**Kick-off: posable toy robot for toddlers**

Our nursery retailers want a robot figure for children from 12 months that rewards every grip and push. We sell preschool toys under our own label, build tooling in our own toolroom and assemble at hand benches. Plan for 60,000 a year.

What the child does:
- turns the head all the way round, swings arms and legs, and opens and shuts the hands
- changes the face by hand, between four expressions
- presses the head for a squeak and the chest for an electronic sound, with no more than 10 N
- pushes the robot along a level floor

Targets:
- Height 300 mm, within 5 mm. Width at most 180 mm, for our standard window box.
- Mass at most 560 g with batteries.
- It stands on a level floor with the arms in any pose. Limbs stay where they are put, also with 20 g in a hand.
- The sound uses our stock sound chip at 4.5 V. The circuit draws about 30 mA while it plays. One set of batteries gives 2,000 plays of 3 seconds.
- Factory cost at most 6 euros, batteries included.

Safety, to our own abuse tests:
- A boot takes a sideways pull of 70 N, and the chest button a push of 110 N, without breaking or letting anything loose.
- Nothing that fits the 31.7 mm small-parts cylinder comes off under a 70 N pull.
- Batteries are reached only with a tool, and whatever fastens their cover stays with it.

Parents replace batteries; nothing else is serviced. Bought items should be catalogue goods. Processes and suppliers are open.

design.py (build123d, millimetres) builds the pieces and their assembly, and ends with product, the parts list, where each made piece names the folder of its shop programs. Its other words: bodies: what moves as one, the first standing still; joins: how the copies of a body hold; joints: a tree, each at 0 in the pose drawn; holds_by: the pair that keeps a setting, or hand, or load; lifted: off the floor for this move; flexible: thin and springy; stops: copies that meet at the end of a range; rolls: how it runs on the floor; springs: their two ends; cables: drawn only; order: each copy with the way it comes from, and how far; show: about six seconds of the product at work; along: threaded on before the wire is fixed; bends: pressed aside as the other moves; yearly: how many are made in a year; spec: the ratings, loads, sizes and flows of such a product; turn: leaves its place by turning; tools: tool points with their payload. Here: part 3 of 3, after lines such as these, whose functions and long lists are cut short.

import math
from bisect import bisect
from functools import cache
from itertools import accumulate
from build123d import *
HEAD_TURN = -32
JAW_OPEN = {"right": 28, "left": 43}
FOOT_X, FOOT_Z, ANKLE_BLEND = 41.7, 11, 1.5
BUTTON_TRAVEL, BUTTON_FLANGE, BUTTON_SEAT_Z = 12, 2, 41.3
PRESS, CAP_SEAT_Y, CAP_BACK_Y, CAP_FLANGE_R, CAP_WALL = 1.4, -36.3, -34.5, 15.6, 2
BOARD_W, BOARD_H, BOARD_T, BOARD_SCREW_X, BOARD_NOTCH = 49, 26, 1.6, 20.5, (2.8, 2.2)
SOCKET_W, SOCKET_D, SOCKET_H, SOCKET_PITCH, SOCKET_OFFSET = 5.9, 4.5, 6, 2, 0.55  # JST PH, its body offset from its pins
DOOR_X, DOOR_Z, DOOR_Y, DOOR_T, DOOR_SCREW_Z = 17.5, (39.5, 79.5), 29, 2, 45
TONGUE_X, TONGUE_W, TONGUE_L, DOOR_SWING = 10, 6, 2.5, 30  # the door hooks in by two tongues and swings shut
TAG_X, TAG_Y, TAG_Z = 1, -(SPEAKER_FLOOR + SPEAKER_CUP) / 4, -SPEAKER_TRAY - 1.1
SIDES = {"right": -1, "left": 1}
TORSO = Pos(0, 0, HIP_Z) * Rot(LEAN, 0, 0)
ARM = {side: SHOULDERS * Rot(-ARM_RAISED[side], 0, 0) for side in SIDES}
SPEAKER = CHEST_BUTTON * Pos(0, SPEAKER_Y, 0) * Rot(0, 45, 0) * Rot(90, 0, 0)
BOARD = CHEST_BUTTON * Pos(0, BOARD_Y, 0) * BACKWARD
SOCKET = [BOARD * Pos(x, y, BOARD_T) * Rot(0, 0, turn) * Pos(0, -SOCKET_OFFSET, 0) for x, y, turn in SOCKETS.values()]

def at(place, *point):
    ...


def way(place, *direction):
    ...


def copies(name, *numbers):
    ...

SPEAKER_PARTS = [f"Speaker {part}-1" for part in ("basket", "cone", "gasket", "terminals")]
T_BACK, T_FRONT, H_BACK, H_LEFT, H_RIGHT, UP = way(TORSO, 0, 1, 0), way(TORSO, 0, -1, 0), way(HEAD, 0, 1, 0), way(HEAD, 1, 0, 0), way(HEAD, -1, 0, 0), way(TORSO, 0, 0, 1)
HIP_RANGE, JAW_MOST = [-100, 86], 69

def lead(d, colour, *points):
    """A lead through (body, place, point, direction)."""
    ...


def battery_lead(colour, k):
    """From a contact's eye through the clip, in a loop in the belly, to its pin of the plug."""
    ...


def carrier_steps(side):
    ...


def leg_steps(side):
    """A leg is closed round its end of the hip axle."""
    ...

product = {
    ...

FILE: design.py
    # Supply: one rail of 4.5 V from three LR44 cells, their plus pole to the left, 30 mA while it sounds (80 mA peak) and 2 uA asleep, by two leads from the contacts to socket J1;
    # the leads are long enough for the back to lie beside the open front while they are plugged in, and fold into the belly.
    # The dome switch lies on the board's pads and wakes the voice chip, whose output drives the speaker through a transistor, by two leads from socket J2. There are no motors.
    "cables": [
        *(battery_lead(colour, k) for k, colour in enumerate(("black", "red"))),
        *(lead(0.8, "white", ("chest button", SPEAKER, (k * TAG_X, TAG_Y, TAG_Z - 0.2), (0, 0, -1)), ("torso", BOARD, (7 + k, BOARD_H / 2 - 2, -2), (0, 1, 0)), ("torso", BOARD, (9 + k, BOARD_H / 2 + 3, 3), (0, 0, 1)),
               ("torso", BOARD, (13 + k, BOARD_H / 2 - 1, 15), (0, -1, 0)), ("torso", SOCKET[1], (k, SOCKET_OFFSET, 8), (0, 0, -1))) for k in (-1, 1)),
    ],
    "order": [
        {"group": "rotor", "steps": [{"put": ["Eye shaft-1"]}, *({"put": [name], "from": side, "travel": 50} for piece in ("Eye drum", "Ear") for name, side in zip(copies(piece, 1, 2), (H_RIGHT, H_LEFT)))]},
        {"group": "head", "steps": [{"put": ["Head front-1"]}, *({"put": names, "from": H_BACK, "travel": 60} for names in (
            ["Goggles-1"], copies("Small screw", 3, 4), ["Leaf spring-1"], ["Shell screw-14"], ["@rotor"], ["Head button-1"], ["Bellows-1", "Reed-1"], ["Head back-1"], copies("Shell screw", 6, 7, 8, 9)))]},
        *carrier_steps("right"), *carrier_steps("left"),
        {"group": "legs", "steps": [{"put": ["Hip axle-1"]}, *({"put": [f"Hip ring-{k}"], "from": [SIDES[side], 0, 0], "travel": 10} for k, side in enumerate(SIDES, 1)), *leg_steps("right"), *leg_steps("left")]},
        {"group": "button", "steps": [{"put": ["Chest button-1"]}, {"put": SPEAKER_PARTS, "from": T_BACK, "travel": 20}]},
        {"group": "board", "steps": [{"put": ["Sound board-1"]}, {"put": copies("Socket", 1, 2), "from": T_BACK, "travel": 10}, {"put": ["Dome switch-1"], "from": T_FRONT, "travel": 10}]},
        {"group": "back", "steps": [{"put": ["Torso back-1"]}, {"put": ["Door insert-1"], "from": T_FRONT, "travel": 45},
                                    {"put": copies("Contact", 1, 2), "from": T_BACK, "travel": 25}]},  # the leads of Plug-1 are then soldered to the tails on the bench, and pressed into their clip
        {"put": ["Torso front-1"]},
        *({"put": names, "from": T_BACK, "travel": 70} for names in (
            ["@button"], ["@board"], copies("Small screw", 1, 2), ["Plug-2"], ["Leaf spring-2"], ["Shell screw-15"], copies("Shoulder pin", 1, 2), ["@head"], ["@legs"], ["Plug-1"], ["@back"],
            copies("Shell screw", 1, 2, 3, 4, 5), ["Cell-1"], ["Cell-2"], ["Cell-3"])),
        {"put": ["Battery door-1"], "turn": {"at": at(TORSO, 0, DOOR_Y + DOOR_T, DOOR_Z[1]), "axis": [1, 0, 0], "angle": DOOR_SWING}, "path": [way(TORSO * Rot(DOOR_SWING, 0, 0), 0, 0, -2 * TONGUE_L), way(TORSO, 0, 15, 0)]},
        {"put": ["Door screw-1"], "from": T_BACK, "travel": 20},
        *(step for k, side in enumerate(SIDES, 1) for step in (
            {"group": f"{side} arm", "steps": [{"put": [f"{side.title()} arm-1"]}, {"put": [f"Jaw-{k}"], "from": way(ARM[side], 0, -1, 0), "travel": 20}]},
            {"put": [f"Shoulder ring-{k}"], "from": [SIDES[side], 0, 0], "travel": 30},
            {"put": [f"@{side} arm"], "from": [SIDES[side], 0, 0], "travel": 30})),
    ],
    "show": [
        {"move": {"roll": 60, "neck": -HEAD_TURN}, "seconds": 1},
        {"move": {"right shoulder": 75, "left shoulder": -60, "right jaw": JAW_MOST - JAW_OPEN["right"], "left jaw": -JAW_OPEN["left"], "eyes": 90}, "seconds": 1},
        {"move": {"right jaw": -JAW_OPEN["right"], "left jaw": JAW_MOST - JAW_OPEN["left"], "neck": 70, "eyes": 180, "squeak": BUTTON_TRAVEL}, "seconds": 1},
        {"move": {"squeak": 0, "sound": PRESS, "right hip": 60, "right shoulder": -30, "left shoulder": 30}, "seconds": 1},
        {"move": {"sound": 0, "right hip": 0, "left hip": 60, "right shoulder": 60, "left shoulder": -60, "eyes": 270}, "seconds": 1},
        {"move": {"left hip": 0, "right shoulder": 0, "left shoulder": 0, "right jaw": 0, "left jaw": 0, "neck": 0, "eyes": 360, "roll": 0}, "seconds": 1},
    ],
    # The loads are those of the abuse tests for toddlers' toys: a pull sideways on a boot, and a push on the chest button
    "spec": {"size": [None, None, 300], "grams": 560, "volts": 4.5,
             "loads": [{"on": "Left leg front-1", "newtons": 70, "way": [1, 0, 0], "at": [FOOT_X, 0, FOOT_Z]}, {"joint": "sound", "newtons": 110}]},
}
